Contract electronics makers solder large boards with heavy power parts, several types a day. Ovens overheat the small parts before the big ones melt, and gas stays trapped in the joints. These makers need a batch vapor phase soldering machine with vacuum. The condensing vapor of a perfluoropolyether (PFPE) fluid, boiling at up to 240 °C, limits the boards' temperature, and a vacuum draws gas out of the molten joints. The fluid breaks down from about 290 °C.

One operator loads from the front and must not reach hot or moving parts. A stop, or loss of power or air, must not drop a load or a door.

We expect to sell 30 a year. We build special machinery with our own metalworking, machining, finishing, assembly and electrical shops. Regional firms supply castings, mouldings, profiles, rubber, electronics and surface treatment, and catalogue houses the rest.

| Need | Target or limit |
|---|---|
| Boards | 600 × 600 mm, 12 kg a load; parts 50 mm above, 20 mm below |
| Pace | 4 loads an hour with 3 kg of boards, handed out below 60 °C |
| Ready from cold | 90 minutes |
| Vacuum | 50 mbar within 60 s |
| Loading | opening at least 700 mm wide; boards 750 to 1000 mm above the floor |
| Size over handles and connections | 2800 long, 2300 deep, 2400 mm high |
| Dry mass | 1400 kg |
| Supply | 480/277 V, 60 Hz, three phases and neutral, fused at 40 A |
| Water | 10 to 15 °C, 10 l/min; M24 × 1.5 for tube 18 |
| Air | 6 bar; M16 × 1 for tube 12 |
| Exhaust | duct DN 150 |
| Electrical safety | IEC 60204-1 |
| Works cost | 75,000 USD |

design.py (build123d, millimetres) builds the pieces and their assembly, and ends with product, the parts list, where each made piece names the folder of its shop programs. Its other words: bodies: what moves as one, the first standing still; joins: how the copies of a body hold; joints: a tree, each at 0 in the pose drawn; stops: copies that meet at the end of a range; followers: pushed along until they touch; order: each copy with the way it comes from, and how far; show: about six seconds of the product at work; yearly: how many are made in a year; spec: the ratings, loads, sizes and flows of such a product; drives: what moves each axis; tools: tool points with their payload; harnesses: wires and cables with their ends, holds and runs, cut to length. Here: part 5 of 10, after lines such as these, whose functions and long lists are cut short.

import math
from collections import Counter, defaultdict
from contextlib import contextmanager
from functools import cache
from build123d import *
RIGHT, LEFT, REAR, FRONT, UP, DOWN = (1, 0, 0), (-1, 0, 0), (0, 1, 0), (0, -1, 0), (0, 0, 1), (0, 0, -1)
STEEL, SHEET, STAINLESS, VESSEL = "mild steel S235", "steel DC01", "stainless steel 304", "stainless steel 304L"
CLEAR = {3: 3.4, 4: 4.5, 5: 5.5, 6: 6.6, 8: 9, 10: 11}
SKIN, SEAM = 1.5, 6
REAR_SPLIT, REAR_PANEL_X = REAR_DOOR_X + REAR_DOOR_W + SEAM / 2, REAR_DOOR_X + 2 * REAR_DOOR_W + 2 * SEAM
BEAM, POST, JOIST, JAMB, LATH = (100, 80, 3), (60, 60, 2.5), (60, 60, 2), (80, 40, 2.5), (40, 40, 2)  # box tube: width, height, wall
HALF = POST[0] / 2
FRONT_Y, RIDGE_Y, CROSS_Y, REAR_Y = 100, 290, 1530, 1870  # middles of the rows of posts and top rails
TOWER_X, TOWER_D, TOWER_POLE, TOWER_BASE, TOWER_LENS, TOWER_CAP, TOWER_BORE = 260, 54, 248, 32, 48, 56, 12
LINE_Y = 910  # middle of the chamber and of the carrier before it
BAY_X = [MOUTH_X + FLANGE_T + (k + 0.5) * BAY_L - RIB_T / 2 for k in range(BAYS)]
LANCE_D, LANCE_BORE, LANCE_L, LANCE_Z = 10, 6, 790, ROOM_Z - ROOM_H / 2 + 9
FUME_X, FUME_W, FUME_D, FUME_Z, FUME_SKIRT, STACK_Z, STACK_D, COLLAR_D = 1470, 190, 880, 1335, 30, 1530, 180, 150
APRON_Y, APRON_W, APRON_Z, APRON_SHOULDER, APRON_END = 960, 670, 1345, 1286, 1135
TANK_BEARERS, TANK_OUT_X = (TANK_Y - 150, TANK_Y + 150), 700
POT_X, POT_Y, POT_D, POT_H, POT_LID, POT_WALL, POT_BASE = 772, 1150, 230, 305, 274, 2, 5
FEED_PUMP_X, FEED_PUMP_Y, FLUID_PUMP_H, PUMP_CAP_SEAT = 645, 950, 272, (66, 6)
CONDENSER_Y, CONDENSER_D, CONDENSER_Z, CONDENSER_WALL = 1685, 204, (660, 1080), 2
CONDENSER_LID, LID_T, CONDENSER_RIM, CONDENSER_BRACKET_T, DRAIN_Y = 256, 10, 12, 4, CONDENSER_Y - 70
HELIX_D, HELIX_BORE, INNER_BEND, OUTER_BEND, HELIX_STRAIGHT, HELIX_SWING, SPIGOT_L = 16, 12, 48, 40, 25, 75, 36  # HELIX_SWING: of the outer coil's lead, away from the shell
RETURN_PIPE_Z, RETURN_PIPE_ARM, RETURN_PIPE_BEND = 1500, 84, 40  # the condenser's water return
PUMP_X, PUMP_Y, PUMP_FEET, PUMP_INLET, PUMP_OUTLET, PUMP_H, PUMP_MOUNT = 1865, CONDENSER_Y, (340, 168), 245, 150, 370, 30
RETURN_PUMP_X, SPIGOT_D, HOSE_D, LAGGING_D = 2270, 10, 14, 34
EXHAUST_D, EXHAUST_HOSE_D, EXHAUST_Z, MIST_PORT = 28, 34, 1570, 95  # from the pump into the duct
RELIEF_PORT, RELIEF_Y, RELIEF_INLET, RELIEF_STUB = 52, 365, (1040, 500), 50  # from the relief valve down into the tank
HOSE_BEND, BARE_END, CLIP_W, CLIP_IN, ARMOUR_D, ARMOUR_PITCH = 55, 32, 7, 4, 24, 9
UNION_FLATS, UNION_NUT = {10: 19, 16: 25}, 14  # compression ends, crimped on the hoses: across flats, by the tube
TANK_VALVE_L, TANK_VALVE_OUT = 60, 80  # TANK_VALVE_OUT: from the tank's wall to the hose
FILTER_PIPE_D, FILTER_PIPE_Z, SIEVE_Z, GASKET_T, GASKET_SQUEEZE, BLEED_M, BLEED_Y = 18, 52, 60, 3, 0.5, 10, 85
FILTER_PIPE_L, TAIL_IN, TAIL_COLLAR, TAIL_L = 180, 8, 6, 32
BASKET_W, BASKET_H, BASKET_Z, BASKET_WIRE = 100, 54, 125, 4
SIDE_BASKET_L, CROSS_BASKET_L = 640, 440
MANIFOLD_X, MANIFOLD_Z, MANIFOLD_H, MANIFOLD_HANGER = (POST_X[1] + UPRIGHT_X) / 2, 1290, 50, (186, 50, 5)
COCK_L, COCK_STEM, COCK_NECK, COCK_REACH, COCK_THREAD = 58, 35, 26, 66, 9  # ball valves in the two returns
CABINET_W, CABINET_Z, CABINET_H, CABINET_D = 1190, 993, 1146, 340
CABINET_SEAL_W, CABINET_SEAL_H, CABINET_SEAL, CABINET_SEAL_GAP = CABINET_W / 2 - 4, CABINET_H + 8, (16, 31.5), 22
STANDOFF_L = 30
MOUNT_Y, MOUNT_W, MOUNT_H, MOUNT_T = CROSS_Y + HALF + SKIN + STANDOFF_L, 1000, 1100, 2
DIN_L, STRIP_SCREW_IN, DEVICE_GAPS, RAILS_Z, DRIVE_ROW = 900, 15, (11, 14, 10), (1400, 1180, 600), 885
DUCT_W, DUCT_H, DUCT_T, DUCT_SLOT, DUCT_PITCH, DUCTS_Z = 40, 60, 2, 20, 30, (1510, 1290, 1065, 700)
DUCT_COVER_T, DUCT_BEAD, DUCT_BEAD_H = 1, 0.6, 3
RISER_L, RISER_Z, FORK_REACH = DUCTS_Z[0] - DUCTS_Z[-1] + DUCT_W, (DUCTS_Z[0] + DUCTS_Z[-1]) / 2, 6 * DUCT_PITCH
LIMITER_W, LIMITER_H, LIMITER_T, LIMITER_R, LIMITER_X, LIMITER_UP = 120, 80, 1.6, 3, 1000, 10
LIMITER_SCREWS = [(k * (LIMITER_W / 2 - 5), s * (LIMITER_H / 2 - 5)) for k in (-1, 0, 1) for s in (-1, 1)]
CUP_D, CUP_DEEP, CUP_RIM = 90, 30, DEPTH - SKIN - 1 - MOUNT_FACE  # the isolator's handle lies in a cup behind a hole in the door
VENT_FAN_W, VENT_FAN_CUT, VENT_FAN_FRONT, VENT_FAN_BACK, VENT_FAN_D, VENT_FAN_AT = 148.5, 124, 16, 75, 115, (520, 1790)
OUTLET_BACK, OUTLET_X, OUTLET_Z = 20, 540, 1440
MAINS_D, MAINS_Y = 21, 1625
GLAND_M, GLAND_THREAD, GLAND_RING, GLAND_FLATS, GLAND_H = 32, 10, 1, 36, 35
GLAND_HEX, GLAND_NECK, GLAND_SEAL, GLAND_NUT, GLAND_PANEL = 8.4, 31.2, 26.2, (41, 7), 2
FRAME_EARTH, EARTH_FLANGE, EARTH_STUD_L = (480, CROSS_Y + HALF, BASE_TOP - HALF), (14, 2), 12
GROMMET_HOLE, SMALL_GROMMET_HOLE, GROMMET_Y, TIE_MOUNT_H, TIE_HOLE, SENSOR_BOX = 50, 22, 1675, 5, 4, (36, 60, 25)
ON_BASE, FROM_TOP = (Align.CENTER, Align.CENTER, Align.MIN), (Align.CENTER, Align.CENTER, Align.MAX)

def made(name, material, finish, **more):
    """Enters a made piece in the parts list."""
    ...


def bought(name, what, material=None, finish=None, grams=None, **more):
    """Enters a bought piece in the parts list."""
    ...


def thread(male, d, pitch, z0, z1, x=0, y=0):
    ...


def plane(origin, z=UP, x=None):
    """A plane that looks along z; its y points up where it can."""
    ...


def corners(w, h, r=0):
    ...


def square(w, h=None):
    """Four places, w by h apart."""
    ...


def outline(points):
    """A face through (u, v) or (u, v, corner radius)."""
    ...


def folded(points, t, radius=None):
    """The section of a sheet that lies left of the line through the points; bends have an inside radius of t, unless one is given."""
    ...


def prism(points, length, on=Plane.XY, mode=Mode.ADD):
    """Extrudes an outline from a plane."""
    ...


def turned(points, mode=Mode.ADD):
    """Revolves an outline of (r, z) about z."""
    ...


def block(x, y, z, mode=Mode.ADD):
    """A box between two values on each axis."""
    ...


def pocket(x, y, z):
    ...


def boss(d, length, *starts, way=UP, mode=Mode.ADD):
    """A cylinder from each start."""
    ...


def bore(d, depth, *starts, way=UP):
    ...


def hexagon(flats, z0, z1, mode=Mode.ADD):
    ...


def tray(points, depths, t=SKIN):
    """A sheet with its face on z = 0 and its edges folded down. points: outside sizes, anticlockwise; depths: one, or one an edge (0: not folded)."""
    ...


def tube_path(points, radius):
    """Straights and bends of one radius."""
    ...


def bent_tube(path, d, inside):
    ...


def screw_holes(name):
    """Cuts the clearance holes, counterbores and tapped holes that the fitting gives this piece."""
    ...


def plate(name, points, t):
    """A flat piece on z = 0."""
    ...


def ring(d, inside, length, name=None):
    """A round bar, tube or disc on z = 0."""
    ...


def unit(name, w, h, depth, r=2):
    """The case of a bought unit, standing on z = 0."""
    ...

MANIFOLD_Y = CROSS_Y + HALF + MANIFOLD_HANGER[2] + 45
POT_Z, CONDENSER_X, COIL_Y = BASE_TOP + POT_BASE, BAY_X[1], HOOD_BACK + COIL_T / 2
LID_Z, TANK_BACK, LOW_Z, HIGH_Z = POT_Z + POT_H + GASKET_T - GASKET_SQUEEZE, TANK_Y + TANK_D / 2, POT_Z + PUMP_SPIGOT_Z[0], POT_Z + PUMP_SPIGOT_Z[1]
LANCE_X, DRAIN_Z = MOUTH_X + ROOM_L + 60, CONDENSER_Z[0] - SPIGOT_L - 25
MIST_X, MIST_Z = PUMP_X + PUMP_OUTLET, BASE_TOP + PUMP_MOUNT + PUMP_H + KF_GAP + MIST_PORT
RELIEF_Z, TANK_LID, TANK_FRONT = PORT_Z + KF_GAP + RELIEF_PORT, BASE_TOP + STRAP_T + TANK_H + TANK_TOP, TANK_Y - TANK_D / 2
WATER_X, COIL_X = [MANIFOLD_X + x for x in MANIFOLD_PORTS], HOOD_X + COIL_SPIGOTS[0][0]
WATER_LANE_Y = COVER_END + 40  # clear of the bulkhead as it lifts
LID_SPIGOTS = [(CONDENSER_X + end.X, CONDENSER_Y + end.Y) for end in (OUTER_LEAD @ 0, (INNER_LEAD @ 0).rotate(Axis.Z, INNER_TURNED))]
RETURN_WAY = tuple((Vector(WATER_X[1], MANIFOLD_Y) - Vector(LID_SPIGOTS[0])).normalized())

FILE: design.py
HOSES = {
    "Drain hose": [(CONDENSER_X + 23, DRAIN_Y, DRAIN_Z), (CONDENSER_X + 90, DRAIN_Y, DRAIN_Z), (RETURN_PUMP_X, CONDENSER_Y - 165, 565), (RETURN_PUMP_X, CONDENSER_Y - 165, LOW_Z), (RETURN_PUMP_X, PUMP_Y - 42, LOW_Z)],
    "Return hose": [(RETURN_PUMP_X + 42, PUMP_Y, HIGH_Z), (2400, PUMP_Y, HIGH_Z), (2400, PUMP_Y, 400), (2280, 1380, 400), (1400, 1000, 380), (1060, POT_Y, LID_Z + FILTER_PIPE_Z), (POT_X + FILTER_PIPE_L + TAIL_L - 18, POT_Y, LID_Z + FILTER_PIPE_Z)],
    "Filter hose": [(POT_X, POT_Y - POT_D / 2 - 14, LOW_Z), (POT_X, TANK_BACK + TANK_VALVE_OUT, LOW_Z)],
    "Suction hose": [(x, y, LOW_Z) for x, y in ((TANK_OUT_X, TANK_FRONT - TANK_VALVE_OUT), (TANK_OUT_X, 195), (580, 195), (580, 600), (FEED_PUMP_X, 800), (FEED_PUMP_X, FEED_PUMP_Y - 42))],
    "Feed hose": [(FEED_PUMP_X + 42, FEED_PUMP_Y, HIGH_Z), (960, FEED_PUMP_Y, HIGH_Z), (1150, FEED_PUMP_Y, 350), (LANCE_X + 25, LINE_Y, 350), (LANCE_X + 25, LINE_Y, LANCE_Z - 23)],
    "Coil feed hose": [(COIL_X, COIL_Y + 22, APRON_Z - 10), (COIL_X, COIL_Y + 22, 1150), (WATER_X[0], WATER_LANE_Y, 1080), (WATER_X[0], MANIFOLD_Y, 1080), (WATER_X[0], MANIFOLD_Y, MANIFOLD_Z - 35)],
    "Coil return hose": [(COIL_X, COIL_Y - 22, APRON_Z - 10), (COIL_X, COIL_Y - 22, 1110), (WATER_X[0], WATER_LANE_Y, 1035), (WATER_X[0], MANIFOLD_Y + 20, 1035), (WATER_X[1], MANIFOLD_Y, 1110), (WATER_X[1], MANIFOLD_Y, MANIFOLD_Z - COCK_L - 35)],
    "Condenser feed hose": [(WATER_X[0], MANIFOLD_Y, MANIFOLD_Z + 35), (WATER_X[0], MANIFOLD_Y, 1580), (*LID_SPIGOTS[1], 1580), (*LID_SPIGOTS[1], CONDENSER_Z[1] + 18)],
    "Condenser return hose": [(WATER_X[1], MANIFOLD_Y, MANIFOLD_Z + COCK_L + 35), (WATER_X[1], MANIFOLD_Y, RETURN_PIPE_Z),
                              tuple(Vector(*LID_SPIGOTS[0], RETURN_PIPE_Z) + Vector(RETURN_WAY) * (RETURN_PIPE_ARM - SPIGOT_L / 2))],
    "Exhaust hose": [(MIST_X, PUMP_Y + 43, MIST_Z), (MIST_X, PUMP_Y + 125, MIST_Z), (MIST_X, PUMP_Y + 125, EXHAUST_Z), (MIST_X, LINE_Y, EXHAUST_Z), (FUME_X + FUME_W + 12, LINE_Y, EXHAUST_Z)],
    "Relief hose": [(BAY_X[3], LINE_Y - 28, RELIEF_Z), (BAY_X[3], LINE_Y - 120, RELIEF_Z), (BAY_X[3], RELIEF_Y, RELIEF_Z - 50), (BAY_X[3], RELIEF_Y, 580), (1900, RELIEF_INLET[1], 562),
                    (*RELIEF_INLET, 545), (*RELIEF_INLET, TANK_LID + RELIEF_STUB - 24)],
}


def hose_path(name):
    return tube_path([Vector(point) - Vector(HOSES[name][0]) for point in HOSES[name]], HOSE_BEND)


def hose(name, d, inside=SPIGOT_D, last_tube=SPIGOT_D):
    """Hoses for fluid and water come with a crimped compression end at each end, whose ferrules bite the plain tube. Lagging or armour stops short of these."""
    path = hose_path(name)
    mouths = plane(path @ 0, path % 0), plane(path @ 1, -(path % 1))
    with BuildPart() as tube:
        bent_tube(path, d, inside)
        if d > 2 * inside:
            with BuildSketch(*mouths):
                Circle(d / 2 + 1)
                Circle(HOSE_D / 2, mode=Mode.SUBTRACT)
            extrude(amount=BARE_END, mode=Mode.SUBTRACT)
        if inside == SPIGOT_D:
            for mouth, end in zip(mouths, (SPIGOT_D, last_tube)):
                with Locations(mouth.location):
                    add(hose_union(end))
                    Cylinder(end / 2, SPIGOT_L / 2, align=ON_BASE, mode=Mode.SUBTRACT)
    return tube.part


def hose_union(tube):
    with BuildPart() as union:
        hexagon(UNION_FLATS[tube], 0, UNION_NUT)
        boss(UNION_FLATS[tube] - 2, BARE_END)
        bore(SPIGOT_D + 2, BARE_END)
    return union.part


def hose_clip(d):
    with BuildPart() as clip:
        boss(d + 1.2, CLIP_W)
        block((0, d / 2 + 3.5), (-3, 3), (0, CLIP_W))  # the ear, a pinched fold of the band
        pocket((0, d / 2 + 2.9), (-2.4, 2.4), (0, CLIP_W))
        bore(d, CLIP_W)
    return clip.part


@bought("Large hose clip", "stainless ear clip 34", "stainless steel 304", "stainless", 4, flexible=True)
def make_large_hose_clip():
    return hose_clip(EXHAUST_HOSE_D)


@bought("Exhaust hose", "NBR exhaust hose 34 x 28", "rubber NBR", "black rubber", 700)
def make_exhaust_hose():
    return hose("Exhaust hose", EXHAUST_HOSE_D, EXHAUST_D)


@bought("Relief hose", "silicone vapor hose 34 x 28, to 260 C", "silicone rubber", "black rubber", 850)
def make_relief_hose():
    """It falls all the way to the vented tank, whose cold fluid and walls condense what the valve lets out."""
    return hose("Relief hose", EXHAUST_HOSE_D, EXHAUST_D)


@bought("Drain hose", "PTFE drain hose 14 x 10, convoluted, with crimped stainless twin-ferrule ends for tube 10, 16 bar", "PTFE", "#c9ccc6 plastic", 220, flexible=True)
def make_drain_hose():
    return hose("Drain hose", HOSE_D)


@bought("Return hose", "PTFE return hose 14 x 10, convoluted, with crimped stainless twin-ferrule ends for tube 10, 16 bar", "PTFE", "#c9ccc6 plastic", 350, flexible=True)
def make_return_hose():
    return hose("Return hose", HOSE_D)


@bought("Filter hose", "FKM filter hose 14 x 10, with crimped stainless twin-ferrule ends for tube 10", "rubber FKM", "black rubber", 90, flexible=True)
def make_filter_hose():
    return hose("Filter hose", HOSE_D)


@bought("Suction hose", "FKM suction hose 14 x 10, with crimped stainless twin-ferrule ends for tube 10", "rubber FKM", "black rubber", 190, flexible=True)
def make_suction_hose():
    return hose("Suction hose", HOSE_D)


@bought("Feed hose", "PTFE feed hose 14 x 10, convoluted, with crimped stainless twin-ferrule ends for tube 10, 16 bar", "PTFE", "#c9ccc6 plastic", 400, flexible=True)
def make_feed_hose():
    return hose("Feed hose", HOSE_D)


@bought("Coil feed hose", "coil feed hose, EPDM, bore 10, in foam lagging 34, with crimped twin-ferrule ends for tube 10, 16 bar", "rubber EPDM", "black rubber", 300)
def make_coil_feed_hose():
    return hose("Coil feed hose", LAGGING_D)


@bought("Coil return hose", "coil return hose, EPDM, bore 10, in foam lagging 34, with crimped twin-ferrule ends for tube 10, 16 bar", "rubber EPDM", "black rubber", 360)
def make_coil_return_hose():
    return hose("Coil return hose", LAGGING_D)


@bought("Condenser feed hose", "condenser feed hose, EPDM, bore 10, in foam lagging 34, with crimped twin-ferrule ends for tubes 10 and 16, 16 bar", "rubber EPDM", "black rubber", 340)
def make_condenser_feed_hose():
    return hose("Condenser feed hose", LAGGING_D, last_tube=HELIX_D)


@bought("Condenser return hose", "water hose, EPDM, bore 10, in corrugated stainless armour 24, with crimped twin-ferrule ends for tubes 10 and 16, 16 bar", "rubber EPDM", "stainless", 260)
def make_condenser_return_hose():
    path = hose_path("Condenser return hose")
    crests = [along / path.length for along in range(BARE_END + ARMOUR_PITCH, int(path.length) - BARE_END - ARMOUR_PITCH, ARMOUR_PITCH)]
    with BuildPart() as armoured:
        add(hose("Condenser return hose", ARMOUR_D - 3, last_tube=HELIX_D))
        with Locations(*[plane(path @ crest, path % crest).location for crest in crests]):
            add(ring(ARMOUR_D, HOSE_D, ARMOUR_PITCH / 2))
    return armoured.part


# ---------------- Cable baskets and electrical cabinet


def basket(name, length):
    """Wire mesh along x, hung by the flat strip at y = 0."""
    wire = BASKET_WIRE
    with BuildPart() as mesh:
        block((0, length), (0, 2), (BASKET_H - 24, BASKET_H))
        hoop = folded([(2, BASKET_H), (2, 0), (BASKET_W, 0), (BASKET_W, BASKET_H)], wire)
        extrude([Plane.YZ.offset(x) * outline(hoop) for x in range(18, int(length), 100)], amount=wire, dir=RIGHT)
        with Locations(*[(0, y, z) for y, z in ((28, wire), (74, wire), (BASKET_W, 22), (BASKET_W, BASKET_H - wire))]):
            Box(length, wire, wire, align=(Align.MIN, Align.CENTER, Align.CENTER))
        screw_holes(name)
    return mesh.part


@bought("Side basket", "wire mesh cable tray 100 x 54, 640 long", "zinc steel", "zinc steel", 650)
def make_side_basket():
    return basket("Side basket", SIDE_BASKET_L)


@bought("Cross basket", "wire mesh cable tray 100 x 54, 440 long", "zinc steel", "zinc steel", 450)
def make_cross_basket():
    return basket("Cross basket", CROSS_BASKET_L)


@made("Cabinet", SHEET, "#8d979c paint")
def make_cabinet():
    with BuildPart() as cabinet:
        tray(corners(CABINET_W, CABINET_H), CABINET_D)
        with Locations((VENT_FAN_AT[0] - REAR_SPLIT, -CABINET_H / 2, CROSS_Y + HALF - VENT_FAN_AT[1])):
            Box(VENT_FAN_CUT, 4 * SKIN, VENT_FAN_CUT, mode=Mode.SUBTRACT)
        screw_holes("Cabinet")
    return cabinet.part


@made("Mounting plate", "galvanised steel DX51D", "zinc steel")
def make_mounting_plate():
    return plate("Mounting plate", corners(MOUNT_W, MOUNT_H, 5), MOUNT_T)


@bought("Plate standoff", "steel standoff, hexagon 13 x 30, tapped M6 at both ends", "zinc steel", "zinc steel", 29)
def make_plate_standoff():
    with BuildPart() as standoff:
        hexagon(13, 0, STANDOFF_L)
        screw_holes("Plate standoff")
    return standoff.part


@bought("Mounting rail", "top hat rail 35 x 7.5, IEC 60715, 900 long", "zinc steel", "zinc steel", 300)
def make_mounting_rail():
    half = [(13.5, 0), (13.5, 6.5), (17.5, 6.5), (17.5, 7.5), (12.5, 7.5), (12.5, 1)]
    with BuildPart() as rail:
        prism(half + [(-v, w) for v, w in half[::-1]], DIN_L, Plane.YZ.offset(-DIN_L / 2))
        screw_holes("Mounting rail")
    return rail.part


DUCT_NECK = DUCT_W / 2 - DUCT_COVER_T - DUCT_BEAD


def duct(name, length, openings=()):
    """Along x. openings: where its fingers are broken out for another duct."""
    catch, knee = DUCT_H - DUCT_BEAD_H, DUCT_H - 2 * DUCT_BEAD_H
    half = [(DUCT_W / 2, 0), (DUCT_W / 2, knee), (DUCT_NECK, knee), (DUCT_NECK, catch), (DUCT_NECK + DUCT_BEAD, catch), (DUCT_NECK, DUCT_H), (DUCT_NECK - 1.5, DUCT_H),
            (DUCT_W / 2 - DUCT_T, knee - 2 * DUCT_BEAD_H), (DUCT_W / 2 - DUCT_T, DUCT_T)]
    with BuildPart() as channel:
        prism(half + [(-v, w) for v, w in half[::-1]], length, Plane.YZ.offset(-length / 2))
        with Locations((0, 0, 3 * DUCT_T)):
            with GridLocations(DUCT_PITCH, 0, length // DUCT_PITCH - 1, 1):
                Box(DUCT_SLOT, DUCT_W, DUCT_H, align=ON_BASE, mode=Mode.SUBTRACT)
        for k in (-1, 0, 1):
            prism(corners(12, CLEAR[5], CLEAR[5] / 2), DUCT_T, plane((k * (length / 2 - STRIP_SCREW_IN), 0, 0)), Mode.SUBTRACT)  # screw slots
        for x in openings:
            pocket((x - DUCT_W, x + DUCT_W), (-DUCT_W, DUCT_W), (DUCT_T, DUCT_H))
        screw_holes(name)
    return channel.part


@bought("Wiring duct", "slotted wiring duct 40 x 60, 900 long", "PVC", "grey plastic", 220)
def make_wiring_duct():
    return duct("Wiring duct", DIN_L)


@bought("Riser duct", "slotted wiring duct 40 x 60, 850 long", "PVC", "grey plastic", 170)
def make_riser_duct():
    return duct("Riser duct", RISER_L, [z - RISER_Z for z in DUCTS_Z])


def duct_cover(length):
    """Along x; z = 0 on the duct's fingers, and its barbs catch under their beads."""
    inner, lip = DUCT_NECK + DUCT_BEAD, 0.5 - 2 * DUCT_BEAD_H
    half = [(DUCT_W / 2, DUCT_COVER_T), (DUCT_W / 2, lip), (inner, lip), (DUCT_NECK, -DUCT_BEAD_H), (inner, -DUCT_BEAD_H), (inner, 0)]
    with BuildPart() as cover:
        prism(half + [(-v, w) for v, w in half[::-1]], length, Plane.YZ.offset(-length / 2))
    return cover.part


@bought("Duct cover", "cover for wiring duct 40, 900 long", "PVC", "grey plastic", 65)
def make_duct_cover():
    return duct_cover(DIN_L)


@bought("Riser cover", "cover for wiring duct 40, 850 long", "PVC", "grey plastic", 60)
def make_riser_cover():
    return duct_cover(RISER_L)


SHOULDER, NOSE_H = 0.7, 45  # of a rail device: its terminals' share of the depth; the front between them, DIN 43880


def rail_device(name, poles, split=False, lamps=0):
    """A case that clips on the top hat rail; z = 0 on the mounting plate. poles: terminals above, and as many below; split: each pole is a slice."""
    w, h, depth = DEVICES[name]
    with BuildPart() as case:
        half = [(h / 2, 3), (h / 2, SHOULDER * depth), (NOSE_H / 2, SHOULDER * depth), (NOSE_H / 2, depth)]
        clip = [(17.5, 7.5), (17.5, 6.5), (16.9, 6.5), (18, 3)]
        prism(clip + half + [(-v, z) for v, z in (clip + half)[::-1]], w, Plane.YZ.offset(-w / 2))
        well = min(7, 0.6 * w / poles)
        with Locations((0, 0, SHOULDER * depth)):
            with GridLocations(w / poles, (h + NOSE_H) / 2, poles, 2):
                Box(well, well, 10, mode=Mode.SUBTRACT)  # for the screwdriver
        with Locations((0, 0, depth)):
            if split:
                with GridLocations(w / poles, 0, poles - 1, 1):
                    Box(0.5, NOSE_H, 2, mode=Mode.SUBTRACT)
            if lamps:
                with Locations((0, NOSE_H / 2 - 5)), GridLocations(4, 0, lamps, 1):
                    Box(2, 3, 1)
    return case.part


def network_sockets(spots, depth):
    with Locations(*[(x, y, depth) for x, y in spots]):
        Box(11.9, 6.9, 28, mode=Mode.SUBTRACT)  # RJ45
        with Locations((0, -4)):
            Box(6.2, 4, 28, mode=Mode.SUBTRACT)  # for its latch


# width, height and depth
DEVICES = {
    "Isolator": (70, 100, 80),
    "Breaker": (54, 85, 75),
    "Small breaker": (54, 85, 75),
    "Motor breaker": (45, 90, 80),
    "Contactor": (45, 85, 100),
    "Circuit protector": (45, 90, 115),
    "Feed terminals": (60, 60, 60),
    "Heater relay": (90, 100, 140),
    "Power supply": (70, 125, 130),
    "Controller": (110, 100, 80),
    "Signal module": (70, 100, 80),
    "Safety relay": (45, 100, 115),
    "Terminal row": (186, 60, 60),
    "Power terminals": (186, 60, 60),
    "Motor relays": (45, 90, 100),
    "Servo amplifier": (70, 160, 180),
    "Transformer": (150, 135, 150),
}
NETWORK = {"Controller": ((35, 0), (10, 0)), "Servo amplifier": ((0, 55), (0, 20))}  # sockets in their fronts
ISOLATOR = "load-break switch 3 poles, 480 V 80 A, with shaft extension and lockable recessed handle"


@bought("Isolator", ISOLATOR, "PA6 V0", "yellow plastic", 720)
def make_isolator():
    r, floor, top = CUP_D / 2, CUP_RIM - CUP_DEEP, DEVICES["Isolator"][2]
    with BuildPart() as switch:
        add(rail_device("Isolator", 3))
        turned([(4.1, top), (12, top), (12, floor - 3), (r + 3, floor - 3), (r + 3, CUP_RIM), (r, CUP_RIM), (r, floor), (4.1, floor)])
    return switch.part


@bought("Isolator handle", ISOLATOR, "steel and plastic", "red plastic", 130)
def make_isolator_handle():
    floor, top = CUP_RIM - CUP_DEEP + 0.1, DEVICES["Isolator"][2] + 0.1
    with BuildPart() as handle:
        turned([(0, top), (4, top), (4, floor), (30, floor), (30, floor + 6), (0, floor + 6)])
        prism(corners(14, 60, 6), CUP_DEEP - 2, Plane.XY.offset(floor))
    return handle.part


def breaker(name):
    w, _, depth = DEVICES[name]
    with BuildPart() as case:
        add(rail_device(name, 3, split=True))
        prism([(-7, depth - 1), (5, depth - 1), (11, depth + 7), (6, depth + 10)], w - 8, Plane.YZ.offset(4 - w / 2))  # the linked levers, on
    return case.part


@bought("Breaker", "circuit breaker 3 poles, 480 V 20 A", "PA6 V0", "white plastic", 360)
def make_breaker():
    return breaker("Breaker")


@bought("Small breaker", "breaker for transformers and power supplies, 3 poles, 480 V 4 A", "PA6 V0", "white plastic", 340)
def make_small_breaker():
    return breaker("Small breaker")


@bought("Motor breaker", "motor-protective breaker, three poles, 480 V, 1.6 to 2.5 A, set to 2.2 A, class 10, trips on a lost phase", "PA6-GF30 V0", "grey plastic", 330)
def make_motor_breaker():
    return breaker("Motor breaker")


@bought("Circuit protector", "electronic fuse, 6 channels of 2 to 10 A, 24 V", "PA6 V0", "grey plastic", 220)
def make_circuit_protector():
    return rail_device("Circuit protector", 6, lamps=6)


@bought("Feed terminals", "row of 5 terminals 16 mm2, 600 V, the last earthed to the rail", "PA6 V0", "grey plastic", 190)
def make_feed_terminals():
    return rail_device("Feed terminals", 5, split=True)


@bought("Contactor", "contactor 3 poles and mirror contact, 480 V 32 A, coil 24 V", "PA6 V0", "dark grey plastic", 420)
def make_contactor():
    depth = DEVICES["Contactor"][2]
    with BuildPart() as case:
        add(rail_device("Contactor", 4))
        pocket((-12, 12), (-6, 6), (depth - 4, depth))
        block((-5, 5), (-4, 4), (depth - 4, depth - 1))  # the armature's flag
    return case.part


@bought("Heater relay", "solid-state contactor 3 phases with heat sink, 480 V 20 A", "PA6 V0", "black plastic", 850)
def make_heater_relay():
    w, h, _ = DEVICES["Heater relay"]
    with BuildPart() as case:
        add(rail_device("Heater relay", 4, lamps=1))
        with Locations((0, 0, 68)), GridLocations(8, 0, w // 8 - 1, 1):
            Box(5, h, 38, mode=Mode.SUBTRACT)  # between the fins
    return case.part


@bought("Power supply", "rail power supply 480 V to 24 V, 480 W", "PA6 V0", "grey plastic", 1200)
def make_power_supply():
    w, h, _ = DEVICES["Power supply"]
    with BuildPart() as case:
        add(rail_device("Power supply", 6, lamps=2))
        with Locations((0, 0, 66)), GridLocations(6, h, w // 6 - 1, 2):
            Box(3, 8, 32, mode=Mode.SUBTRACT)  # vents
    return case.part


@bought("Controller", "programmable controller with field bus, 4 type K and 2 analogue inputs, and 10 outputs of 2 A, 24 V 12 W", "PA6 V0", "dark grey plastic", 420)
def make_controller():
    with BuildPart() as case:
        add(rail_device("Controller", 12, lamps=12))
        network_sockets(NETWORK["Controller"], DEVICES["Controller"][2])
    return case.part


@bought("Signal module", "input and output module 16 + 16, 24 V 4 W", "PA6 V0", "dark grey plastic", 300)
def make_signal_module():
    return rail_device("Signal module", 16, lamps=16)


@bought("Safety relay", "safety relay, two channels, 24 V 3 W", "PA6 V0", "yellow plastic", 200)
def make_safety_relay():
    return rail_device("Safety relay", 8, lamps=3)


@bought("Motor relays", "relay module for 3 direct-current motors, solid-state, 24 V 10 A, each output with a fuse of 4 A", "PA6 V0", "grey plastic", 180)
def make_motor_relays():
    return rail_device("Motor relays", 6, lamps=3)


@bought("Power terminals", "row of 18 double-deck terminals 10 mm2 with bridges, 600 V, those for PE earthed to the rail", "PA6 V0", "grey plastic", 680)
def make_power_terminals():
    return rail_device("Power terminals", 18, split=True)


@bought("Terminal row", "row of 36 double-deck terminals 2.5 mm2 with bridges, 600 V", "PA6 V0", "grey plastic", 420)
def make_terminal_row():
    return rail_device("Terminal row", 36, split=True)


@bought("Servo amplifier", "servo amplifier 230 V 750 W with safe torque off", "aluminium and plastic", "black plastic", 1400)
def make_servo_amplifier():
    w, h, depth = DEVICES["Servo amplifier"]
    with BuildPart() as case:
        prism(corners(w, h + 30, 2), 3)
        prism(corners(w, h, 2), depth)
        with Locations(*[(w / 2, 0, z) for z in range(16, depth - 30, 10)]):
            Box(30, h, 6, mode=Mode.SUBTRACT)  # between the fins
        network_sockets(NETWORK["Servo amplifier"], depth)
        pocket((-22, 22), (-25, -8), (depth - 1, depth))  # display
        boss(6, 1, *[(x, -38, depth) for x in (-18, -6, 6, 18)])  # keys
        screw_holes("Servo amplifier")
    return case.part


@bought("Transformer", "control transformer 480 V to 230 V, 1000 VA, with fuse and earth link on the secondary", "steel and copper", "grey paint", 12500)
def make_transformer():
    w, h, depth = DEVICES["Transformer"]
    with BuildPart() as case:
        prism(corners(w, h + 30, 2), 3)
        prism(corners(96, 72, 16), depth)  # windings
        block((-w / 2, w / 2), (5 - h / 2, h / 2 - 5), (36, depth - 28))  # core
        boss(10, depth - 22, *[(x, y, 0) for x, y in square(w - 24, h - 34)])  # its bolts
        block((-30, 30), (-h / 2, h / 2), (3, 30))  # terminals
        screw_holes("Transformer")
    return case.part


@made("Limiter board", "FR4", "green")
def make_limiter_board():
    with BuildPart() as board:
        prism(corners(LIMITER_W, LIMITER_H, LIMITER_R), LIMITER_T)
        bore(3.2, LIMITER_T, *LIMITER_SCREWS)
    return board.part


@bought("Board standoff", "brass standoff, hexagon 5.5 x 10, M3 male and female", "brass", "nickel", 2, threads=[thread(True, 3, 0.5, 0, -6)])
def make_board_standoff():
    with BuildPart() as standoff:
        hexagon(5.5, 0, LIMITER_UP)
        boss(3, 6, way=DOWN)
        screw_holes("Board standoff")
    return standoff.part


def filter_grille(back):
    """z = 0 on the wall's outer face."""
    with BuildPart() as grille:
        Box(VENT_FAN_W, VENT_FAN_W, VENT_FAN_FRONT, align=ON_BASE)
        chamfer(grille.edges().group_by(Axis.Z)[-1], VENT_FAN_FRONT * 0.4)
        Box(VENT_FAN_CUT - 1, VENT_FAN_CUT - 1, back, align=FROM_TOP)
        block((-20, 20), (-VENT_FAN_CUT / 2 - 0.5, VENT_FAN_CUT / 2 + 0.5), (-SKIN - 2, -SKIN))  # barbs
        with Locations((0, 0, VENT_FAN_FRONT)):
            with GridLocations(1, 12, 1, int(VENT_FAN_CUT * 0.85 // 12)):
                Box(VENT_FAN_CUT * 0.85, 6, VENT_FAN_FRONT, mode=Mode.SUBTRACT)  # louvres
    return grille.part


@bought("Cabinet outlet", "cabinet outlet filter, cut-out 124", "abs v0", "light grey plastic", 200)
def make_cabinet_outlet():
    return filter_grille(OUTLET_BACK)


@bought("Cabinet seal", "self-adhesive hollow door seal 16 x 31.5, as a mitred frame", "rubber EPDM", "black rubber", 450)
def make_cabinet_seal():
    """On each rear door; it shuts on the cabinet's rim and on the mullion, and the latch squeezes it by 3."""
    wide, high = CABINET_SEAL
    with BuildPart() as seal:
        prism(corners(CABINET_SEAL_W, CABINET_SEAL_H), high)
        prism(corners(CABINET_SEAL_W - 2 * wide, CABINET_SEAL_H - 2 * wide), high, mode=Mode.SUBTRACT)
    return seal.part


@bought("Cabinet fan", "cabinet filter fan, cut-out 124, 55 m3/h, 230 V 19 W", "abs v0", "light grey plastic", 1000)
def make_cabinet_fan():
    with BuildPart() as fan:
        add(filter_grille(VENT_FAN_BACK))
        with Locations((0, 0, -VENT_FAN_BACK)):
            Cylinder(VENT_FAN_D / 2, VENT_FAN_BACK - 14, align=ON_BASE, mode=Mode.SUBTRACT)
            Cylinder(VENT_FAN_D / 5, VENT_FAN_BACK - 14, align=ON_BASE)  # motor
    return fan.part


GLAND = "cable gland M32 x 1.5, cable 11 to 21 mm, nylon, IP68"


def gland_hexagon(flats, z, h):
    with BuildPart() as body:
        boss(1.156 * flats, h, (0, 0, z))
        chamfer(body.faces().sort_by(Axis.Z)[-1].edges(), 0.05 * flats)
        hexagon(flats, z, z + h, Mode.INTERSECT)
    return body.part


@bought("Mains gland", GLAND, "pa6", "grey plastic", 16.7, threads=[thread(True, GLAND_M, 1.5, GLAND_RING, GLAND_RING - GLAND_THREAD)])
def make_mains_gland():
    r, inside, top, end = GLAND_M / 2, MAINS_D / 2 + 0.4, 0.66 * GLAND_H, GLAND_RING - GLAND_THREAD
    with BuildPart() as body:
        add(gland_hexagon(GLAND_FLATS, GLAND_RING, GLAND_HEX - GLAND_RING))
        turned([(0, end), (r - 0.7, end), (r, end + 0.7), (r, GLAND_RING + 0.5), (GLAND_NECK / 2, GLAND_RING + 0.5), (GLAND_NECK / 2, top), (0, top)])
        turned([(0, end), (inside, end), (inside, GLAND_HEX), (GLAND_SEAL / 2, GLAND_HEX), (GLAND_SEAL / 2, top), (0, top)], Mode.SUBTRACT)
    return body.part


@bought("Gland seal", GLAND, "rubber", "black rubber", 5)
def make_gland_seal():
    r, outer = MAINS_D / 2, GLAND_SEAL / 2 - 0.05
    with BuildPart() as seal:
        turned([(r, GLAND_HEX), (outer, GLAND_HEX), (outer, 0.7 * GLAND_H), (r + 0.6, 0.93 * GLAND_H), (r, 0.93 * GLAND_H)])
        add(ring(GLAND_FLATS, GLAND_M + 0.2, GLAND_RING))  # under the hexagon
    return seal.part


@bought("Gland dome", GLAND, "pa6", "grey plastic", 10.1)
def make_gland_dome():
    low, mouth, r = GLAND_HEX + 1, MAINS_D / 2 + 0.7, 0.48 * GLAND_FLATS
    with BuildPart() as nut:
        add(gland_hexagon(GLAND_FLATS, low, 0.64 * GLAND_H - low))
        with BuildSketch(Plane.XZ):
            with BuildLine():
                Polyline((0, low), (r, low), (r, 0.7 * GLAND_H))
                RadiusArc((r, 0.7 * GLAND_H), (mouth + 0.5, GLAND_H), -0.42 * GLAND_FLATS)
                Polyline((mouth + 0.5, GLAND_H), (0, GLAND_H), (0, low))
            make_face()
        revolve(axis=Axis.Z)
        turned([(0, low - 1), (GLAND_NECK / 2 + 0.05, low - 1), (GLAND_NECK / 2 + 0.05, 0.67 * GLAND_H), (GLAND_SEAL / 2, 0.7 * GLAND_H + 0.1), (mouth, 0.93 * GLAND_H),
                (mouth, GLAND_H + 1), (0, GLAND_H + 1)], Mode.SUBTRACT)  # its cone squeezes the seal
    return nut.part


@bought("Gland nut", GLAND, "pa6", "grey plastic", 5.5, threads=[thread(False, GLAND_M, 1.5, -GLAND_PANEL, -GLAND_PANEL - GLAND_NUT[1])])
def make_gland_nut():
    with BuildPart() as nut:
        add(gland_hexagon(GLAND_NUT[0], GLAND_PANEL, GLAND_NUT[1]), rotation=(180, 0, 0))
        bore(GLAND_M + 0.1, GLAND_H, way=DOWN)
    return nut.part


def grommet(opening, wall, lip, sheet=SKIN):
    """The sheet lies on z = 0; the tapered lip is pushed through it."""
    r = opening / 2
    with BuildPart() as rubber:
        turned([(r - wall, -3, 2), (r + lip, -3), (r + lip, 0), (r, 0), (r, sheet), (r + 0.4 * lip, sheet), (r, sheet + 3), (r - wall, sheet + 3, 1.5)])
    return rubber.part


@bought("Grommet", "rubber cable grommet for a hole 50, bore 40", "rubber EPDM", "black rubber", 10)
def make_grommet():
    return grommet(GROMMET_HOLE, 5, 4)


@bought("Small grommet", "silicone cable grommet for a hole 22, bore 18", "silicone rubber", "black rubber", 2)
def make_small_grommet():
    return grommet(SMALL_GROMMET_HOLE, 2, 2)


@bought("Tower grommet", "rubber cable grommet for a hole 12, bore 8", "rubber EPDM", "black rubber", 1)
def make_tower_grommet():
    return grommet(TOWER_BORE, 2, 2, JOIST[2])


@bought("Tie mount", "self-adhesive cable tie mount 19 x 19", "PA6", "black plastic", 1)
def make_tie_mount():
    with BuildPart() as mount:  # the bundle runs along x
        prism(corners(19, 19, 2), 1.5)
        block((-5, 5), (-4, 4), (0, TIE_MOUNT_H))
        pocket((-3, 3), (-4, 4), (1.5, TIE_MOUNT_H - 1.5))
    return mount.part

@bought("Sensor box", "junction box 60 x 36 x 25 with spring terminals for 8 sensors, 24 V", "PA6", "black plastic", 50)
def make_sensor_box():
    return unit("Sensor box", *SENSOR_BOX)


@bought("Earth stud", "earthing weld stud M6 x 12 with contact flange 14, capped for painting", STEEL, "copper plated steel", 5, threads=[thread(True, 6, 1, EARTH_FLANGE[1], EARTH_STUD_L)])
def make_earth_stud():
    with BuildPart() as stud:
        boss(*EARTH_FLANGE)
        boss(6, EARTH_STUD_L)
    return stud.part


@bought("Earth nut", "ISO4032 M6")
def make_earth_nut():
    with BuildPart() as nut:
        hexagon(10, 0, 5.2)
        bore(6, 5.2)
    return nut.part


# ======================================== Fitting ========================================

PLACES, BODIES = defaultdict(list), defaultdict(list, frame=[])
JOINS, JOINTS, STOPS, FOLLOWERS, DRIVES, ORDER = [], [], [], [], [], []
AIR_PORTS, LEADS = defaultdict(list), defaultdict(list)  # where hoses and cables meet each unit
benches, carried_by = [ORDER], ["frame"]


def opposite(way):
    return tuple(-Vector(way))


def shifted(point, way, distance):
    return tuple(Vector(point) + Vector(way) * distance)


def place(name, at, z=UP, x=None, body=None):
    """A further copy of a piece, with its origin at a point and its axes along z and x."""
    PLACES[name].append(plane(at, z, x).location)
    copy = f"{name}-{len(PLACES[name])}"
    BODIES[body or carried_by[-1]].append(copy)
    return copy


def step(copies, way=None, travel=3000, **more):
    """A step of the order: the copies come in from that way."""
    benches[-1].append({"put": list(copies), **({"from": list(way), "travel": travel} if way else {}), **more})


def join(how, copy, *others):
    JOINS.extend([copy, other, how] for other in others)


def put(name, at, z=UP, x=None, way=None, body=None, path=None, **joins):
    """Places a copy, gives it its step, and joins it (weld=copy, glue=[copies], ...)."""
    copy = place(name, at, z, x, body)
    step([copy], way, **({"path": path} if path else {}))
    for how, others in joins.items():
        join(how, copy, *([others] if isinstance(others, str) else others))
    return copy


@contextmanager
def group(name, way=None, **more):
    """What is put inside is built aside, and then comes in from that way."""
    benches.append([])
    yield
    steps = benches.pop()
    benches[-1].append({"group": name, "steps": steps})
    step(["@" + name], way, **more)


@contextmanager
def moving(body):
    carried_by.append(body)
    yield
    carried_by.pop()


def joint(name, kind, on, at, axis, span=None, **more):
    """The joint that moves the body of the same name."""
    JOINTS.append({"name": name, "type": kind, "on": on, "moves": name, "at": list(at), "axis": list(axis), **({"range": list(span)} if span else {}), **more})


def stop(name, at, moved, fixed):
    STOPS.append({"joint": name, "at": at, "between": [moved, fixed]})
